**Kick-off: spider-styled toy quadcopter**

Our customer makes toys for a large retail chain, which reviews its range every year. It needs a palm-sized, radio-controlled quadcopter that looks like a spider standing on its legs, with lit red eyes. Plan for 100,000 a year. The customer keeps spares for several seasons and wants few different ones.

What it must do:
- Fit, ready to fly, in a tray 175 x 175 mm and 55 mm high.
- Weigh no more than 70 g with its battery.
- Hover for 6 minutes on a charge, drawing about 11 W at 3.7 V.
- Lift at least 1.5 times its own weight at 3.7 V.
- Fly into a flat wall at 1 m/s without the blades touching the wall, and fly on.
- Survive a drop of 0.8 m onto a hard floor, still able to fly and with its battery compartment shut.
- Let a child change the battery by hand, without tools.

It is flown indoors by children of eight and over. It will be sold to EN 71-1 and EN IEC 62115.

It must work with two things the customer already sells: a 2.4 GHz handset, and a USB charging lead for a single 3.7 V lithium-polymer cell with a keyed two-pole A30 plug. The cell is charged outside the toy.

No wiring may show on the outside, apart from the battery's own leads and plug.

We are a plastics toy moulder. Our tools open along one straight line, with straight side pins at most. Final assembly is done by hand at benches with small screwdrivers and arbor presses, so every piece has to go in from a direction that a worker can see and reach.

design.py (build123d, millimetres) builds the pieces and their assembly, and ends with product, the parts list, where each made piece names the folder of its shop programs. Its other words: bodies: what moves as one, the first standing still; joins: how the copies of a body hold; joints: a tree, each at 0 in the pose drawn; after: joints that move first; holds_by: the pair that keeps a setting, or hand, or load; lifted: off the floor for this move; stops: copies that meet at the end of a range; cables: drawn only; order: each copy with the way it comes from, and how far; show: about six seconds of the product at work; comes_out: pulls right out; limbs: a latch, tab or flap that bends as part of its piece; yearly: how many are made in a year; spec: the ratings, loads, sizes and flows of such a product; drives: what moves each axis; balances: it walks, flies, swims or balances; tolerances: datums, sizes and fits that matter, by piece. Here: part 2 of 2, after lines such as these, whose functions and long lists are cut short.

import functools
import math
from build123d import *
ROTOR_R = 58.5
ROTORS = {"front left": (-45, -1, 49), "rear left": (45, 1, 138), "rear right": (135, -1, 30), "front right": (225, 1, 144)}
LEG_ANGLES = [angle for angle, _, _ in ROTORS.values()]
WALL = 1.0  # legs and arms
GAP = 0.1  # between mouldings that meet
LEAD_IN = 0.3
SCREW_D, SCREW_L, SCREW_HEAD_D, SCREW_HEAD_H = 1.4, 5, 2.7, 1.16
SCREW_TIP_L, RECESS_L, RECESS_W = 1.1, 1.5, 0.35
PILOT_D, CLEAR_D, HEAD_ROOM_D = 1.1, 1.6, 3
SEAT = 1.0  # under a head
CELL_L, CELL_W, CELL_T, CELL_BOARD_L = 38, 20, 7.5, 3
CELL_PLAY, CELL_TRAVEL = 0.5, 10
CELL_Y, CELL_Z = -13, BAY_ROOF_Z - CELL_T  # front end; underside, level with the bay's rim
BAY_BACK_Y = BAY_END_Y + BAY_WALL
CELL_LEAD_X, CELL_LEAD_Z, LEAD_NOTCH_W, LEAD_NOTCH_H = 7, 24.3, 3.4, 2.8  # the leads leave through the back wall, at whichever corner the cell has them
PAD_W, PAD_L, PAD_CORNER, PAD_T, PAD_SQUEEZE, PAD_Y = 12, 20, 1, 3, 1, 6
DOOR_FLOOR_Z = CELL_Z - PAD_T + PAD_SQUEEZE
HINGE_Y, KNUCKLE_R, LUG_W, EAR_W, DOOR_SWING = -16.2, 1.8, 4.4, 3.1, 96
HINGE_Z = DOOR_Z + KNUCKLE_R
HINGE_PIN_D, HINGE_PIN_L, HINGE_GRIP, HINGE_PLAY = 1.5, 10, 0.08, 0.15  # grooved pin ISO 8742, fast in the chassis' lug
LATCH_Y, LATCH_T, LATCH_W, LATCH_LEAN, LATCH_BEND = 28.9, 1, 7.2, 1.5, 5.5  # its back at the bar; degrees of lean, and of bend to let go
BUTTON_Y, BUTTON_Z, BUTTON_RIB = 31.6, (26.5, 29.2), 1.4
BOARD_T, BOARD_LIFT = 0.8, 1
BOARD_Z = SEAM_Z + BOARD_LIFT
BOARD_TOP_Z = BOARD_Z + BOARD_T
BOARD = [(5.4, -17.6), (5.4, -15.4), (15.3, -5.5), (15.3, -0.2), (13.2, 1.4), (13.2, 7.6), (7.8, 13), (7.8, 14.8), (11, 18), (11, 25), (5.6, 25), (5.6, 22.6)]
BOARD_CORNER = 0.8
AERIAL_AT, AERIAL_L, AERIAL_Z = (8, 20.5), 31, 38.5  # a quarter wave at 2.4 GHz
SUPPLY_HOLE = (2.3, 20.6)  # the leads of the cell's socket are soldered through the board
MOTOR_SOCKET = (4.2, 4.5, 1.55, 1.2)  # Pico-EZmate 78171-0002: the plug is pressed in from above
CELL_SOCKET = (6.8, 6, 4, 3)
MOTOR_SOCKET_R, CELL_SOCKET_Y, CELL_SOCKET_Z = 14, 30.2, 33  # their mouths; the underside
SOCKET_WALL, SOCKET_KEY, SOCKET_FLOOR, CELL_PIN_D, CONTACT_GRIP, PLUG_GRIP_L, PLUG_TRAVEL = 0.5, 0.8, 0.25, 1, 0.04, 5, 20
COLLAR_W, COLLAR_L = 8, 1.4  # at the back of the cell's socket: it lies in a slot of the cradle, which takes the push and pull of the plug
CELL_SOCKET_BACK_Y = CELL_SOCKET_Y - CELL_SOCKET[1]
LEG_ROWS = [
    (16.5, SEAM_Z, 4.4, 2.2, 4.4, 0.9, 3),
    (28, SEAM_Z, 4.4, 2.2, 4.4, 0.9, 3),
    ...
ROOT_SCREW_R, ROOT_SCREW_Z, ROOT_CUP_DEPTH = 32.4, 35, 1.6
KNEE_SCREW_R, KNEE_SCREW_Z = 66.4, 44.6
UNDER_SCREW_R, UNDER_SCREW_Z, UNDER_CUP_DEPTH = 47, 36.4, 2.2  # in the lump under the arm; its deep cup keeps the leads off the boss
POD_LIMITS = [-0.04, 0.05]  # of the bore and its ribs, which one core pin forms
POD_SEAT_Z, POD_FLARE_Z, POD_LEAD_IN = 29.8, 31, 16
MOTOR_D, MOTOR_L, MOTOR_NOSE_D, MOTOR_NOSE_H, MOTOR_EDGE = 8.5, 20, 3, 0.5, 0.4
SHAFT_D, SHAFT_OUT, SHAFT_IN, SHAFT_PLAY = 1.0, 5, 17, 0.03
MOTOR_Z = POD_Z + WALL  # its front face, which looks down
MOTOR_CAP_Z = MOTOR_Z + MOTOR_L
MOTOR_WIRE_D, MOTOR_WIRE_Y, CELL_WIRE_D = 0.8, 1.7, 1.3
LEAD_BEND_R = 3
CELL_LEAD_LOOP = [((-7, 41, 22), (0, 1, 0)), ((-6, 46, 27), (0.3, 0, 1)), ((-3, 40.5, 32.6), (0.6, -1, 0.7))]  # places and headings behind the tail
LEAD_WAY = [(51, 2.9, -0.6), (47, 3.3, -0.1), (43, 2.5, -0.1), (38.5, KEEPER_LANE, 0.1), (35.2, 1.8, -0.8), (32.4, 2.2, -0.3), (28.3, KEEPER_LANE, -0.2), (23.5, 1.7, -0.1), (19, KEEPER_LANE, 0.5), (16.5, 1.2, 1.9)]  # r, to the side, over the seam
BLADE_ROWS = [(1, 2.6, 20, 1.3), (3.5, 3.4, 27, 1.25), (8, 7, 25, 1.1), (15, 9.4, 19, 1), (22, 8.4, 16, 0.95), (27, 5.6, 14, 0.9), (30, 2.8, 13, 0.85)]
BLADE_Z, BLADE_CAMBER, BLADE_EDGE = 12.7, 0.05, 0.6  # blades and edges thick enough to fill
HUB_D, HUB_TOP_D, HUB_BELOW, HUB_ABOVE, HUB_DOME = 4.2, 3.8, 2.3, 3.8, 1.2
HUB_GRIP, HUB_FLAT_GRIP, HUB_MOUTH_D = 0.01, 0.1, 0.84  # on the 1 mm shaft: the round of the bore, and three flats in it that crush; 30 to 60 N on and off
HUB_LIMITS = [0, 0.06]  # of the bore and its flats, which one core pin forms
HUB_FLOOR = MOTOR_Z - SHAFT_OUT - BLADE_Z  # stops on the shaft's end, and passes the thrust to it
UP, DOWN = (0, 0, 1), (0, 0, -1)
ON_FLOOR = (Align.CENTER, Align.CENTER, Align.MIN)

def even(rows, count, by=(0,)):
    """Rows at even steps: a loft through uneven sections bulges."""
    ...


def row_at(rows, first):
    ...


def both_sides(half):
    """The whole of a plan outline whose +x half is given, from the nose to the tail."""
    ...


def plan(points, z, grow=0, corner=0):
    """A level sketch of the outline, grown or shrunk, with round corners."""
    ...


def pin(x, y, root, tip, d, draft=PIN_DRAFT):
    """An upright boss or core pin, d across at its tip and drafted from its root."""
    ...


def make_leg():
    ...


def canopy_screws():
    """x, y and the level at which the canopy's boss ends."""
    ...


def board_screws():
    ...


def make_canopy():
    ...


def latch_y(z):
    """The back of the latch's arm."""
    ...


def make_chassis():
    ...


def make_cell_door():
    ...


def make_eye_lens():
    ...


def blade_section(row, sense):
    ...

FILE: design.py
def propeller(sense):
    with BuildPart() as prop:
        loft([blade_section(row, sense) for row in even(BLADE_ROWS, 16)])
        add(Rot(0, 0, 180) * prop.part)
        with BuildSketch(Plane.XZ) as hub:
            Polygon((0, -HUB_BELOW), (HUB_D / 2, -HUB_BELOW), (HUB_D / 2, 0), (HUB_TOP_D / 2, HUB_ABOVE), (0, HUB_ABOVE), align=None)
            fillet(hub.vertices().group_by(Axis.Y)[0].sort_by(Axis.X)[-1], HUB_DOME)
        revolve(axis=Axis.Z)
        with BuildSketch(Plane.XY.offset(HUB_FLOOR)):
            Circle((SHAFT_D - HUB_GRIP) / 2)
            RegularPolygon((SHAFT_D - HUB_FLAT_GRIP) / 2, 3, major_radius=False, mode=Mode.INTERSECT)
        extrude(amount=HUB_ABOVE - HUB_FLOOR, mode=Mode.SUBTRACT)
        add(pin(0, 0, HUB_ABOVE, HUB_ABOVE - LEAD_IN, HUB_MOUTH_D, draft=40), mode=Mode.SUBTRACT)
    return prop.part


def make_propeller_cw():
    return propeller(-1)


def make_propeller_ccw():
    return propeller(1)


# Flat pieces

def make_control_board():
    with BuildPart() as board:
        extrude(plan(both_sides(BOARD), 0, corner=BOARD_CORNER), amount=BOARD_T, dir=UP)
        with Locations(*[(x, y, BOARD_T) for x, y in board_screws()]):
            Hole(CLEAR_D / 2)
    return board.part


def make_foam_pad():
    with BuildPart() as pad:
        with BuildSketch():
            RectangleRounded(PAD_W, PAD_L, PAD_CORNER)
        extrude(amount=PAD_T)
    return pad.part


# Bought pieces

def make_screw():
    with BuildPart() as screw:
        with BuildSketch(Plane.XZ):
            with BuildLine():
                rim, top = (SCREW_HEAD_D / 2, SCREW_HEAD_H / 2), (0.35 * SCREW_HEAD_D, SCREW_HEAD_H)
                Polyline(top, (0, SCREW_HEAD_H), (0, -SCREW_L), (0.15, -SCREW_L), (SCREW_D / 2, SCREW_TIP_L - SCREW_L), (SCREW_D / 2, 0), (SCREW_HEAD_D / 2, 0), rim)
                TangentArc(rim, top, tangent=(0, 1))
            make_face()
        revolve(axis=Axis.Z)
        with BuildSketch(Plane.XY.offset(SCREW_HEAD_H)):
            Rectangle(RECESS_L, RECESS_W)
            Rectangle(RECESS_W, RECESS_L)
        extrude(amount=-0.6 * SCREW_HEAD_H, mode=Mode.SUBTRACT)
    return screw.part


def make_motor_can():
    """Front face on z = 0, the shaft toward +z."""
    with BuildPart() as can:
        with Locations((0, 0, -MOTOR_L)):
            Cylinder(MOTOR_D / 2, MOTOR_L, align=ON_FLOOR)
        fillet(can.edges().group_by(Axis.Z)[-1], MOTOR_EDGE)
        Cylinder(MOTOR_NOSE_D / 2, MOTOR_NOSE_H, align=ON_FLOOR)
        with Locations((0, 0, MOTOR_NOSE_H)):
            Hole(SHAFT_D / 2 + SHAFT_PLAY, SHAFT_IN + 1.5)
    return can.part


def make_motor_shaft():
    with BuildPart() as shaft:
        with Locations((0, 0, -SHAFT_IN)):
            Cylinder(SHAFT_D / 2, SHAFT_IN + SHAFT_OUT, align=ON_FLOOR)
        chamfer(shaft.edges().group_by(Axis.Z)[-1], 0.1)
    return shaft.part


def make_hinge_pin():
    with BuildPart() as dowel:
        Cylinder(HINGE_PIN_D / 2, HINGE_PIN_L, align=ON_FLOOR)
        chamfer(dowel.edges().filter_by(GeomType.CIRCLE), 0.15)
    return dowel.part


def motor_plug_plan(grip=0):
    """The plug's outline, with the leads toward +x and two ears that key it. The socket's pocket is narrower by grip."""
    wide, deep, _, _ = MOTOR_SOCKET
    with BuildSketch(Plane.XY.offset(SOCKET_FLOOR)) as shape:
        Rectangle(deep - SOCKET_WALL, wide - 2 * SOCKET_WALL - grip, align=(Align.MAX, Align.CENTER))
        with Locations((-deep / 2, 0)):
            Rectangle(SOCKET_KEY, wide - SOCKET_WALL, align=(Align.MAX, Align.CENTER))
    return shape.sketch


def make_motor_plug():
    with BuildPart() as plug:
        extrude(motor_plug_plan(), amount=MOTOR_SOCKET[2] - SOCKET_FLOOR, dir=UP)
    return plug.part


def make_motor_socket():
    """Stands on z = 0, open at the top and toward +x, where it ends on x = 0."""
    wide, deep, high, _ = MOTOR_SOCKET
    with BuildPart() as socket:
        Box(deep, wide, high, align=(Align.MAX, Align.CENTER, Align.MIN))
        extrude(motor_plug_plan(CONTACT_GRIP), amount=high, dir=UP, mode=Mode.SUBTRACT)
    return socket.part


def plug_nose(play=0):
    """The section that the cell's plug and its socket share, with the key on top."""
    wide, _, high, _ = CELL_SOCKET
    with BuildSketch(Plane.YZ) as nose:
        with Locations((0, high / 2)):
            Rectangle(wide - 2 * SOCKET_WALL - play, high - 2 * SOCKET_WALL - play)
        with Locations((0, high - SOCKET_WALL)):
            Rectangle(SOCKET_KEY - play, SOCKET_WALL - play)
    return nose.sketch


def contacts(grip=0):
    _, deep, high, pitch = CELL_SOCKET
    with BuildSketch(Plane.YZ.offset(-deep)) as pins:
        with Locations((pitch / 2, high / 2), (-pitch / 2, high / 2)):
            Circle((CELL_PIN_D - grip) / 2)
    return pins.sketch


def make_cell_socket():
    """Stands on z = 0, with its mouth on x = 0 looking toward +x."""
    wide, deep, high, _ = CELL_SOCKET
    with BuildPart() as socket:
        Box(deep, wide, high, align=(Align.MAX, Align.CENTER, Align.MIN))
        with Locations((-deep, 0, 0)):
            Box(COLLAR_L, COLLAR_W, high, align=(Align.MIN, Align.CENTER, Align.MIN))
        extrude(plug_nose(), amount=deep - COLLAR_L, dir=(-1, 0, 0), mode=Mode.SUBTRACT)
        extrude(contacts(), amount=0.85 * deep, dir=(1, 0, 0))
    return socket.part


def make_cell_plug():
    """Its spring contacts grip the socket's pins."""
    wide, deep, high, _ = CELL_SOCKET
    with BuildPart() as plug:
        extrude(plug_nose(GAP), amount=deep - COLLAR_L - GAP, dir=(-1, 0, 0))
        with BuildSketch(Plane.YZ):
            RectangleRounded(wide, high, 2 * SOCKET_WALL, align=(Align.CENTER, Align.MIN))
        extrude(amount=PLUG_GRIP_L)
        extrude(contacts(CONTACT_GRIP), amount=deep, dir=(1, 0, 0), mode=Mode.SUBTRACT)
    return plug.part


def make_cell():
    """Pouch 752035: lies on z = 0 and runs from y = 0 toward the tail."""
    with BuildPart() as cell:
        Box(CELL_W, CELL_L - CELL_BOARD_L, CELL_T, align=(Align.CENTER, Align.MIN, Align.MIN))
        fillet(cell.edges().filter_by(Axis.Y), 0.25 * CELL_T)
        fillet(cell.faces().sort_by(Axis.Y)[0].edges(), 0.15 * CELL_T)
    return cell.part


def make_cell_guard():
    """The protection board under its tape."""
    with BuildPart() as guard:
        with Locations((0, CELL_L - CELL_BOARD_L, CELL_T / 2)):
            Box(CELL_W - 2, CELL_BOARD_L, CELL_T - 2, align=(Align.CENTER, Align.MIN, Align.CENTER))
        fillet(guard.faces().sort_by(Axis.Y)[-1].edges(), 0.8)
    return guard.part


# Places

FLIP = Rot(180, 0, 0)
CORNERS = [Rot(0, 0, angle) for angle in LEG_ANGLES]
# A motor's sense is named as seen on its shaft's end. Hung upside down, a CW motor turns anticlockwise from above, and so takes a CCW propeller.
MOTOR_PLACES = {sense: [Rot(0, 0, angle) * Pos(ROTOR_R, 0, MOTOR_Z) * FLIP for angle, s, _ in ROTORS.values() if s == sense] for sense in (-1, 1)}
PROPELLER_PLACES = {sense: [Rot(0, 0, angle) * Pos(ROTOR_R, 0, BLADE_Z) * Rot(0, 0, blades - angle) for angle, s, blades in ROTORS.values() if s == sense] for sense in (-1, 1)}
MOTOR_SOCKET_PLACES = [corner * Pos(MOTOR_SOCKET_R, 0, BOARD_TOP_Z) for corner in CORNERS]
CELL_SOCKET_PLACE = Pos(0, CELL_SOCKET_Y, CELL_SOCKET_Z) * Rot(0, 0, 90)

if __name__ == "__main__":
    leg, screw, can, shaft = make_leg(), make_screw(), make_motor_can(), make_motor_shaft()
    propeller_cw, propeller_ccw, motor_socket, motor_plug = make_propeller_cw(), make_propeller_ccw(), make_motor_socket(), make_motor_plug()
    assembly = Compound(children=[
        Location() * make_chassis(),  # Chassis-1
        Location() * make_canopy(),  # Canopy-1
        Location() * make_eye_lens(),  # Eye lens-1
        *[corner * leg for corner in CORNERS],  # Leg
        Location() * make_cell_door(),  # Cell door-1
        Pos(-HINGE_PIN_L / 2, HINGE_Y, HINGE_Z) * Rot(0, 90, 0) * make_hinge_pin(),  # Hinge pin-1
        *[place * can for place in MOTOR_PLACES[1]],  # Motor CW
        *[place * can for place in MOTOR_PLACES[-1]],  # Motor CCW
        *[place * shaft for place in MOTOR_PLACES[1]],  # Motor shaft CW
        *[place * shaft for place in MOTOR_PLACES[-1]],  # Motor shaft CCW
        *[place * propeller_cw for place in PROPELLER_PLACES[-1]],  # Propeller CW
        *[place * propeller_ccw for place in PROPELLER_PLACES[1]],  # Propeller CCW
        Pos(0, 0, BOARD_Z) * make_control_board(),  # Control board-1
        Pos(0, PAD_Y, DOOR_FLOOR_Z) * make_foam_pad(),  # Foam pad-1
        *[place * motor_socket for place in MOTOR_SOCKET_PLACES],  # Motor socket
        *[place * motor_plug for place in MOTOR_SOCKET_PLACES],  # Motor plug
        CELL_SOCKET_PLACE * make_cell_socket(),  # Cell socket-1
        CELL_SOCKET_PLACE * make_cell_plug(),  # Cell plug-1
        Pos(0, CELL_Y, CELL_Z) * make_cell(),  # Cell-1
        Pos(0, CELL_Y, CELL_Z) * make_cell_guard(),  # Cell protection board-1
        *[corner * Pos(ROOT_SCREW_R, 0, ROOT_SCREW_Z) * screw for corner in CORNERS],  # Root screw
        *[corner * Pos(KNEE_SCREW_R, 0, KNEE_SCREW_Z) * screw for corner in CORNERS],  # Knee screw
        *[corner * Pos(UNDER_SCREW_R, 0, UNDER_SCREW_Z) * FLIP * screw for corner in CORNERS],  # Arm screw
        *[Pos(x, y, BOARD_TOP_Z) * screw for x, y in board_screws()],  # Board screw
        *[Pos(x, y, boss_z - SEAT) * FLIP * screw for x, y, boss_z in canopy_screws()],  # Canopy screw
    ])


# The product

def turned(angle, point):
    """A point or direction of a leg, at its corner."""
    return [round(v, 3) for v in Vector(point).rotate(Axis.Z, angle)]


def rotor_copies():
    """For each rotor: its name, the number of its leg, the leg's heading, and its motor, shaft and propeller."""
    for k, (name, (angle, sense, _)) in enumerate(ROTORS.items()):
        motor, blades = (f"{hand}-{k // 2 + 1}" for hand in ("CW", "CCW")[::sense])
        yield name, k + 1, angle, f"Motor {motor}", f"Motor shaft {motor}", f"Propeller {blades}"


def motor_lead(angle, side, colour):
    """From the motor's cap, down the arm through the notches of its cross ribs, to the plug."""
    _, _, high, pitch = MOTOR_SOCKET
    way = [((ROTOR_R, side * MOTOR_WIRE_Y, MOTOR_CAP_Z), UP), ((ROTOR_R - LEAD_BEND_R, side * (MOTOR_WIRE_Y + 0.3), MOTOR_CAP_Z + LEAD_BEND_R), (-1, 0, 0))]
    spots = [way[-1][0], *((r, side * lane, row_at(LEG_ROWS, r)[1] + lift) for r, lane, lift in LEAD_WAY), (MOTOR_SOCKET_R, side * pitch / 2, BOARD_TOP_Z + (high + SOCKET_FLOOR) / 2)]
    way += [(at, Vector(after).sub(before).normalized()) for before, at, after in zip(spots, spots[1:], spots[2:])]
    way.append((spots[-1], (-1, 0, 0)))
    return {"d": MOTOR_WIRE_D, "finish": f"{colour} plastic", "through": [["frame", turned(angle, at), turned(angle, heading)] for at, heading in way]}


def cell_lead(side, colour):
    """From the protection board through the bay's back wall, in a loop behind the tail, to the plug."""
    _, _, high, pitch = CELL_SOCKET
    apart = side * (CELL_WIRE_D + GAP) / 2
    way = [["cell", [apart - CELL_LEAD_X, y, CELL_LEAD_Z], [0, 1, 0]] for y in (CELL_Y + CELL_L, BUTTON_Y)]
    way += [["cell", [x + apart, y, z], heading] for (x, y, z), heading in CELL_LEAD_LOOP]
    way.append(["plug", [side * pitch / 2, CELL_SOCKET_Y + PLUG_GRIP_L, CELL_SOCKET_Z + high / 2], [0, -1, 0]])
    return {"d": CELL_WIRE_D, "finish": f"{colour} plastic", "through": way}


def supply_lead(side, colour):
    """From the back of the cell's socket to its hole in the board."""
    _, _, high, pitch = CELL_SOCKET
    way = [([side * pitch / 2, CELL_SOCKET_BACK_Y, CELL_SOCKET_Z + high / 2], [0, -1, 0]), ([side * SUPPLY_HOLE[0], SUPPLY_HOLE[1], BOARD_TOP_Z], [0, -0.5, -0.9])]
    return {"d": CELL_WIRE_D, "finish": f"{colour} plastic", "through": [["frame", at, heading] for at, heading in way]}


def aerial():
    """Up from the radio's pad, then forward under the crown."""
    (x, y), rise = AERIAL_AT, AERIAL_Z - BOARD_TOP_Z
    way = [([x, y, BOARD_TOP_Z], UP), ([x, y - 5, AERIAL_Z], [0, -1, 0]), ([x, y - 5 - (AERIAL_L - 1.4 * rise), AERIAL_Z], [0, -1, 0])]
    return {"d": MOTOR_WIRE_D, "finish": "white plastic", "through": [["frame", at, heading] for at, heading in way]}


def flight(*stages):
    turns = [0] * len(ROTORS)
    for seconds, more in stages:
        turns = [a + b for a, b in zip(turns, more)]
        yield {"move": {name: sense * 360 * n for (name, (_, sense, _)), n in zip(ROTORS.items(), turns)}, "seconds": seconds, "steady": True}


BLACK = "#1c1c20 plastic"
SCREW = {"bought": f"TAPPING {SCREW_D}x{SCREW_L}", "material": "steel, nickel plated", "finish": "nickel", "grams": 0.1}
MOTOR = "coreless motor 8.5 x 20, shaft 1, 3.7 V, 46000 rpm without load, "
CELL = "lithium polymer pouch cell 752035, 3.7 V, 380 mAh, 30 C, with protection board and thermistor"
CELL_PAIR = "keyed battery connector A30 on flying leads, 2 poles, solid pins 1 mm, 15 A"
LEAD_COLOURS = {1: ("red", "blue"), -1: ("white", "black")}  # plus and minus, by the rotor's sense from above
LATCH_ROOT = [0, latch_y(DOOR_FLOOR_Z) - LATCH_T / 2, DOOR_FLOOR_Z]


def copies(piece, count=len(ROTORS)):
    return [f"{piece}-{k + 1}" for k in range(count)]


product = {
    "name": "Spider-styled toy quadcopter",
    "yearly": 100000,
    "pieces": {
        "Chassis": {"folder": "chassis", "material": "ABS", "finish": BLACK},
        "Canopy": {"folder": "canopy", "material": "ABS", "finish": BLACK},
        "Eye lens": {"folder": "eye_lens", "material": "PC", "finish": "#d8281e plastic"},
        "Leg": {"folder": "leg", "material": "ABS", "finish": BLACK},
        "Cell door": {"folder": "cell_door", "material": "ABS", "finish": BLACK},
        "Propeller CW": {"folder": "propeller_cw", "material": "PP", "finish": "black plastic"},
        "Propeller CCW": {"folder": "propeller_ccw", "material": "PP", "finish": "black plastic"},
        "Control board": {"folder": "control_board", "material": "FR4", "finish": "green plastic"},
        "Foam pad": {"folder": "foam_pad", "material": "foam", "finish": "black foam"},
        "Motor CW": {"bought": MOTOR + "red and blue leads", "material": "steel, nickel plated", "finish": "nickel", "grams": 5.3},
        "Motor CCW": {"bought": MOTOR + "white and black leads", "material": "steel, nickel plated", "finish": "nickel", "grams": 5.3},
        "Motor shaft CW": {"bought": MOTOR + "red and blue leads", "material": "stainless steel", "finish": "steel", "grams": 0.18},
        "Motor shaft CCW": {"bought": MOTOR + "white and black leads", "material": "stainless steel", "finish": "steel", "grams": 0.18},
        "Motor socket": {"bought": "board socket Pico-EZmate 78171-0002, 2 poles, 1.2 mm pitch, top entry, 3 A", "material": "PA6", "finish": "black plastic", "grams": 0.04},
        "Motor plug": {"bought": "keyed plug Pico-EZmate 78172-0002, 2 poles, 1.2 mm pitch, 3 A on AWG 28", "material": "PA6", "finish": "black plastic", "grams": 0.02},
        "Cell socket": {"bought": CELL_PAIR, "material": "PA6", "finish": "white plastic", "grams": 0.3},
        "Cell plug": {"bought": CELL_PAIR, "material": "PA6", "finish": "white plastic", "grams": 0.25},
        "Hinge pin": {"bought": f"centre-grooved pin ISO 8742 {HINGE_PIN_D} x {HINGE_PIN_L}", "material": "steel", "finish": "steel", "grams": 0.14},
        "Cell": {"bought": CELL, "material": "foil pouch, lithium polymer", "finish": "silver foil", "grams": 9.5},
        "Cell protection board": {"bought": CELL, "material": "circuit board under polyimide tape", "finish": "yellow tape", "grams": 0.5},
        "Root screw": SCREW,
        "Knee screw": SCREW,
        "Arm screw": SCREW,
        "Board screw": SCREW,
        "Canopy screw": SCREW,
    },
    "bodies": {
        "frame": ["Chassis-1"],
        **{f"{name} rotor": [shaft, prop] for name, _, _, _, shaft, prop in rotor_copies()},
        "door": ["Cell door-1", "Foam pad-1"],
        "cell": ["Cell-1", "Cell protection board-1"],
        "plug": ["Cell plug-1"],
    },
    "joins": [
        *([motor, "Chassis-1", "press"] for *_, motor, _, _ in rotor_copies()),
        *([prop, shaft, "press"] for *_, shaft, prop in rotor_copies()),
        *([socket, "Control board-1", "solder"] for socket in copies("Motor socket")),
        *([plug, socket, "press"] for plug, socket in zip(copies("Motor plug"), copies("Motor socket"))),  # its contacts and a friction lock hold it
        ["Cell protection board-1", "Cell-1", "solder"],
        ["Eye lens-1", "Canopy-1", "press"],
        ["Hinge pin-1", "Chassis-1", "press"],
        ["Foam pad-1", "Cell door-1", "glue"],  # self-adhesive
    ],
    # Friction alone carries the motors' torque, at the hubs and in the pods: these bores are held closer than the rest of the mouldings
    "tolerances": {
        **{f"Propeller {hand}": {"features": [{"at": [0, 0, (HUB_FLOOR + HUB_ABOVE) / 2], "size": HUB_LIMITS}]} for hand in ("CW", "CCW")},
        "Chassis": {"features": [{"at": turned(angle, (ROTOR_R, 0, (MOTOR_Z + POD_SEAT_Z) / 2)), "size": POD_LIMITS} for angle in LEG_ANGLES]},
    },
    "joints": [
        *({"name": name, "type": "hinge", "on": "frame", "moves": f"{name} rotor", "at": turned(angle, (ROTOR_R, 0, MOTOR_Z)), "axis": UP} for name, _, angle, *_ in rotor_copies()),
        {"name": "plug", "type": "slide", "on": "frame", "moves": "plug", "at": [0, CELL_SOCKET_Y, CELL_SOCKET_Z + CELL_SOCKET[2] / 2], "axis": [0, 1, 0], "range": [0, PLUG_TRAVEL], "comes_out": True,
         "holds_by": ["Cell plug-1", "Cell socket-1"]},
        {"name": "door", "type": "hinge", "on": "frame", "moves": "door", "at": [0, HINGE_Y, HINGE_Z], "axis": [-1, 0, 0], "range": [0, DOOR_SWING], "after": {"latch": LATCH_BEND}, "lifted": True,
         "holds_by": ["Cell door-1", "Chassis-1"]},
        {"name": "cell", "type": "slide", "on": "frame", "moves": "cell", "at": [0, PAD_Y, CELL_Z + CELL_T / 2], "axis": DOWN, "range": [0, CELL_TRAVEL], "comes_out": True,
         "after": {"plug": PLUG_TRAVEL, "latch": LATCH_BEND, "door": DOOR_SWING}, "lifted": True, "holds_by": ["Foam pad-1", "Cell-1"]},
    ],
    "limbs": [{"name": "latch", "of": "Cell door-1", "box": [[-LATCH_W, BAY_BACK_Y + WALL / 2, DOOR_FLOOR_Z], [LATCH_W, BUTTON_Y + 1, CELL_SOCKET_Z]], "at": LATCH_ROOT, "axis": [1, 0, 0], "range": [0, LATCH_BEND]}],
    "stops": [
        {"joint": "plug", "at": 0, "between": ["Cell plug-1", "Cell socket-1"]},
        {"joint": "door", "at": 0, "between": ["Cell door-1", "Chassis-1"]},
        {"joint": "door", "at": DOOR_SWING, "between": ["Cell door-1", "Chassis-1"]},
        {"joint": "cell", "at": 0, "between": ["Cell-1", "Chassis-1"]},
    ],
    # Direct drive, 0.75 mN m an ampere. Hover: 0.159 N a rotor at 16000 rpm, 0.92 mN m, 1.4 A.
    # Full throttle: 0.28 N at 21000 rpm and 2.3 A on 3.7 V; 0.33 N at 23000 rpm, 1.9 mN m and 2.7 A for some seconds on a fresh cell.
    "drives": [{"joint": name, "by": [motor, shaft], "rated": 0.0011, "peak": 0.0019, "speed": 23000 * 6, "brake": False} for name, _, _, motor, shaft, _ in rotor_copies()],
    "balances": True,
    # Rails: VBAT 3.7 V, 3.3 A at hover, 9.2 A at full throttle and 10.8 A at the peak, from the cell (11.4 A) through its protection board, AWG 22 leads and the 15 A pair to holes J5.
    #        The protection board reads its own thermistor, so the cell has two leads. It is charged through its plug, on a USB lead.
    #        +3V0 3.0 V, 30 mA, from regulator U4, for controller U1, motion sensor U2 and radio U3, all on the board.
    # Motors, 2.7 A each at the peak, on AWG 28 pairs and 3 A plugs: front left Q1 and J1, rear left Q2 and J2, rear right Q3 and J3, front right Q4 and J4.
    #        D1 to D4 (1 A) carry the flywheel current in the pauses, 0.5 A on average at most.
    #        R10 to R17 divide each motor's back voltage down to an analogue input of U1, which reads it in the pauses, and stops all four within 0.2 s if one rotor is blocked.
    # Eye lamps D5 and D6 stand on the board under the lens. The aerial is a wire from pad J6.
    # There are no brakes, encoders or stop button: the gates are pulled low when the controller lets go, and the cell's plug cuts all power.
    "cables": [
        *(motor_lead(angle, side, colour) for angle, sense, _ in ROTORS.values() for side, colour in zip((-1, 1), LEAD_COLOURS[sense])),
        cell_lead(1, "red"),
        cell_lead(-1, "black"),
        supply_lead(1, "red"),
        supply_lead(-1, "black"),
        aerial(),
    ],
    "order": [
        {"put": ["Chassis-1"]},
        *({"put": [motor, shaft], "from": UP, "travel": 35} for *_, motor, shaft, _ in rotor_copies()),
        {"group": "electronics", "steps": [{"put": ["Control board-1"]}, {"put": copies("Motor socket"), "from": UP, "travel": 10}]},
        {"put": ["@electronics"], "from": UP, "travel": 20},
        {"put": copies("Board screw", 2), "from": UP, "travel": 15},
        {"put": ["Cell socket-1"], "from": UP, "travel": 15},
        {"put": copies("Motor plug"), "from": UP, "travel": 15},  # the arms are still open: each lead is pressed into its notches in full view
        {"put": copies("Leg"), "from": UP, "travel": 50},
        {"put": copies("Root screw") + copies("Knee screw"), "from": UP, "travel": 15},
        {"put": copies("Arm screw"), "from": DOWN, "travel": 10},
        {"group": "top", "steps": [{"put": ["Canopy-1"]}, {"put": ["Eye lens-1"], "from": DOWN, "travel": 15}]},
        {"put": ["@top"], "from": UP, "travel": 25},
        {"put": copies("Canopy screw", len(canopy_screws())), "from": DOWN, "travel": 22},
        {"put": ["Cell-1", "Cell protection board-1"], "from": DOWN, "travel": 20},
        {"group": "door", "steps": [{"put": ["Cell door-1"]}, {"put": ["Foam pad-1"], "from": UP, "travel": 15}]},
        {"put": ["@door"], "from": DOWN, "travel": 20},
        {"put": ["Hinge pin-1"], "from": [1, 0, 0], "travel": 20},
        {"put": [prop for *_, prop in rotor_copies()], "from": DOWN, "travel": 20},
        {"put": ["Cell plug-1"], "from": [0, 1, 0], "travel": 10},
    ],
    "show": [{"light": True, "seconds": 0.5}, *flight((1, (1, 1, 1, 1)), (1.5, (5, 5, 5, 5)), (1.5, (4, 6, 6, 4)), (1.5, (6, 4, 6, 4)))],
    "spec": {"grams": 65, "volts": 3.7, "watts": 12.1, "run_hours": 0.092},
}
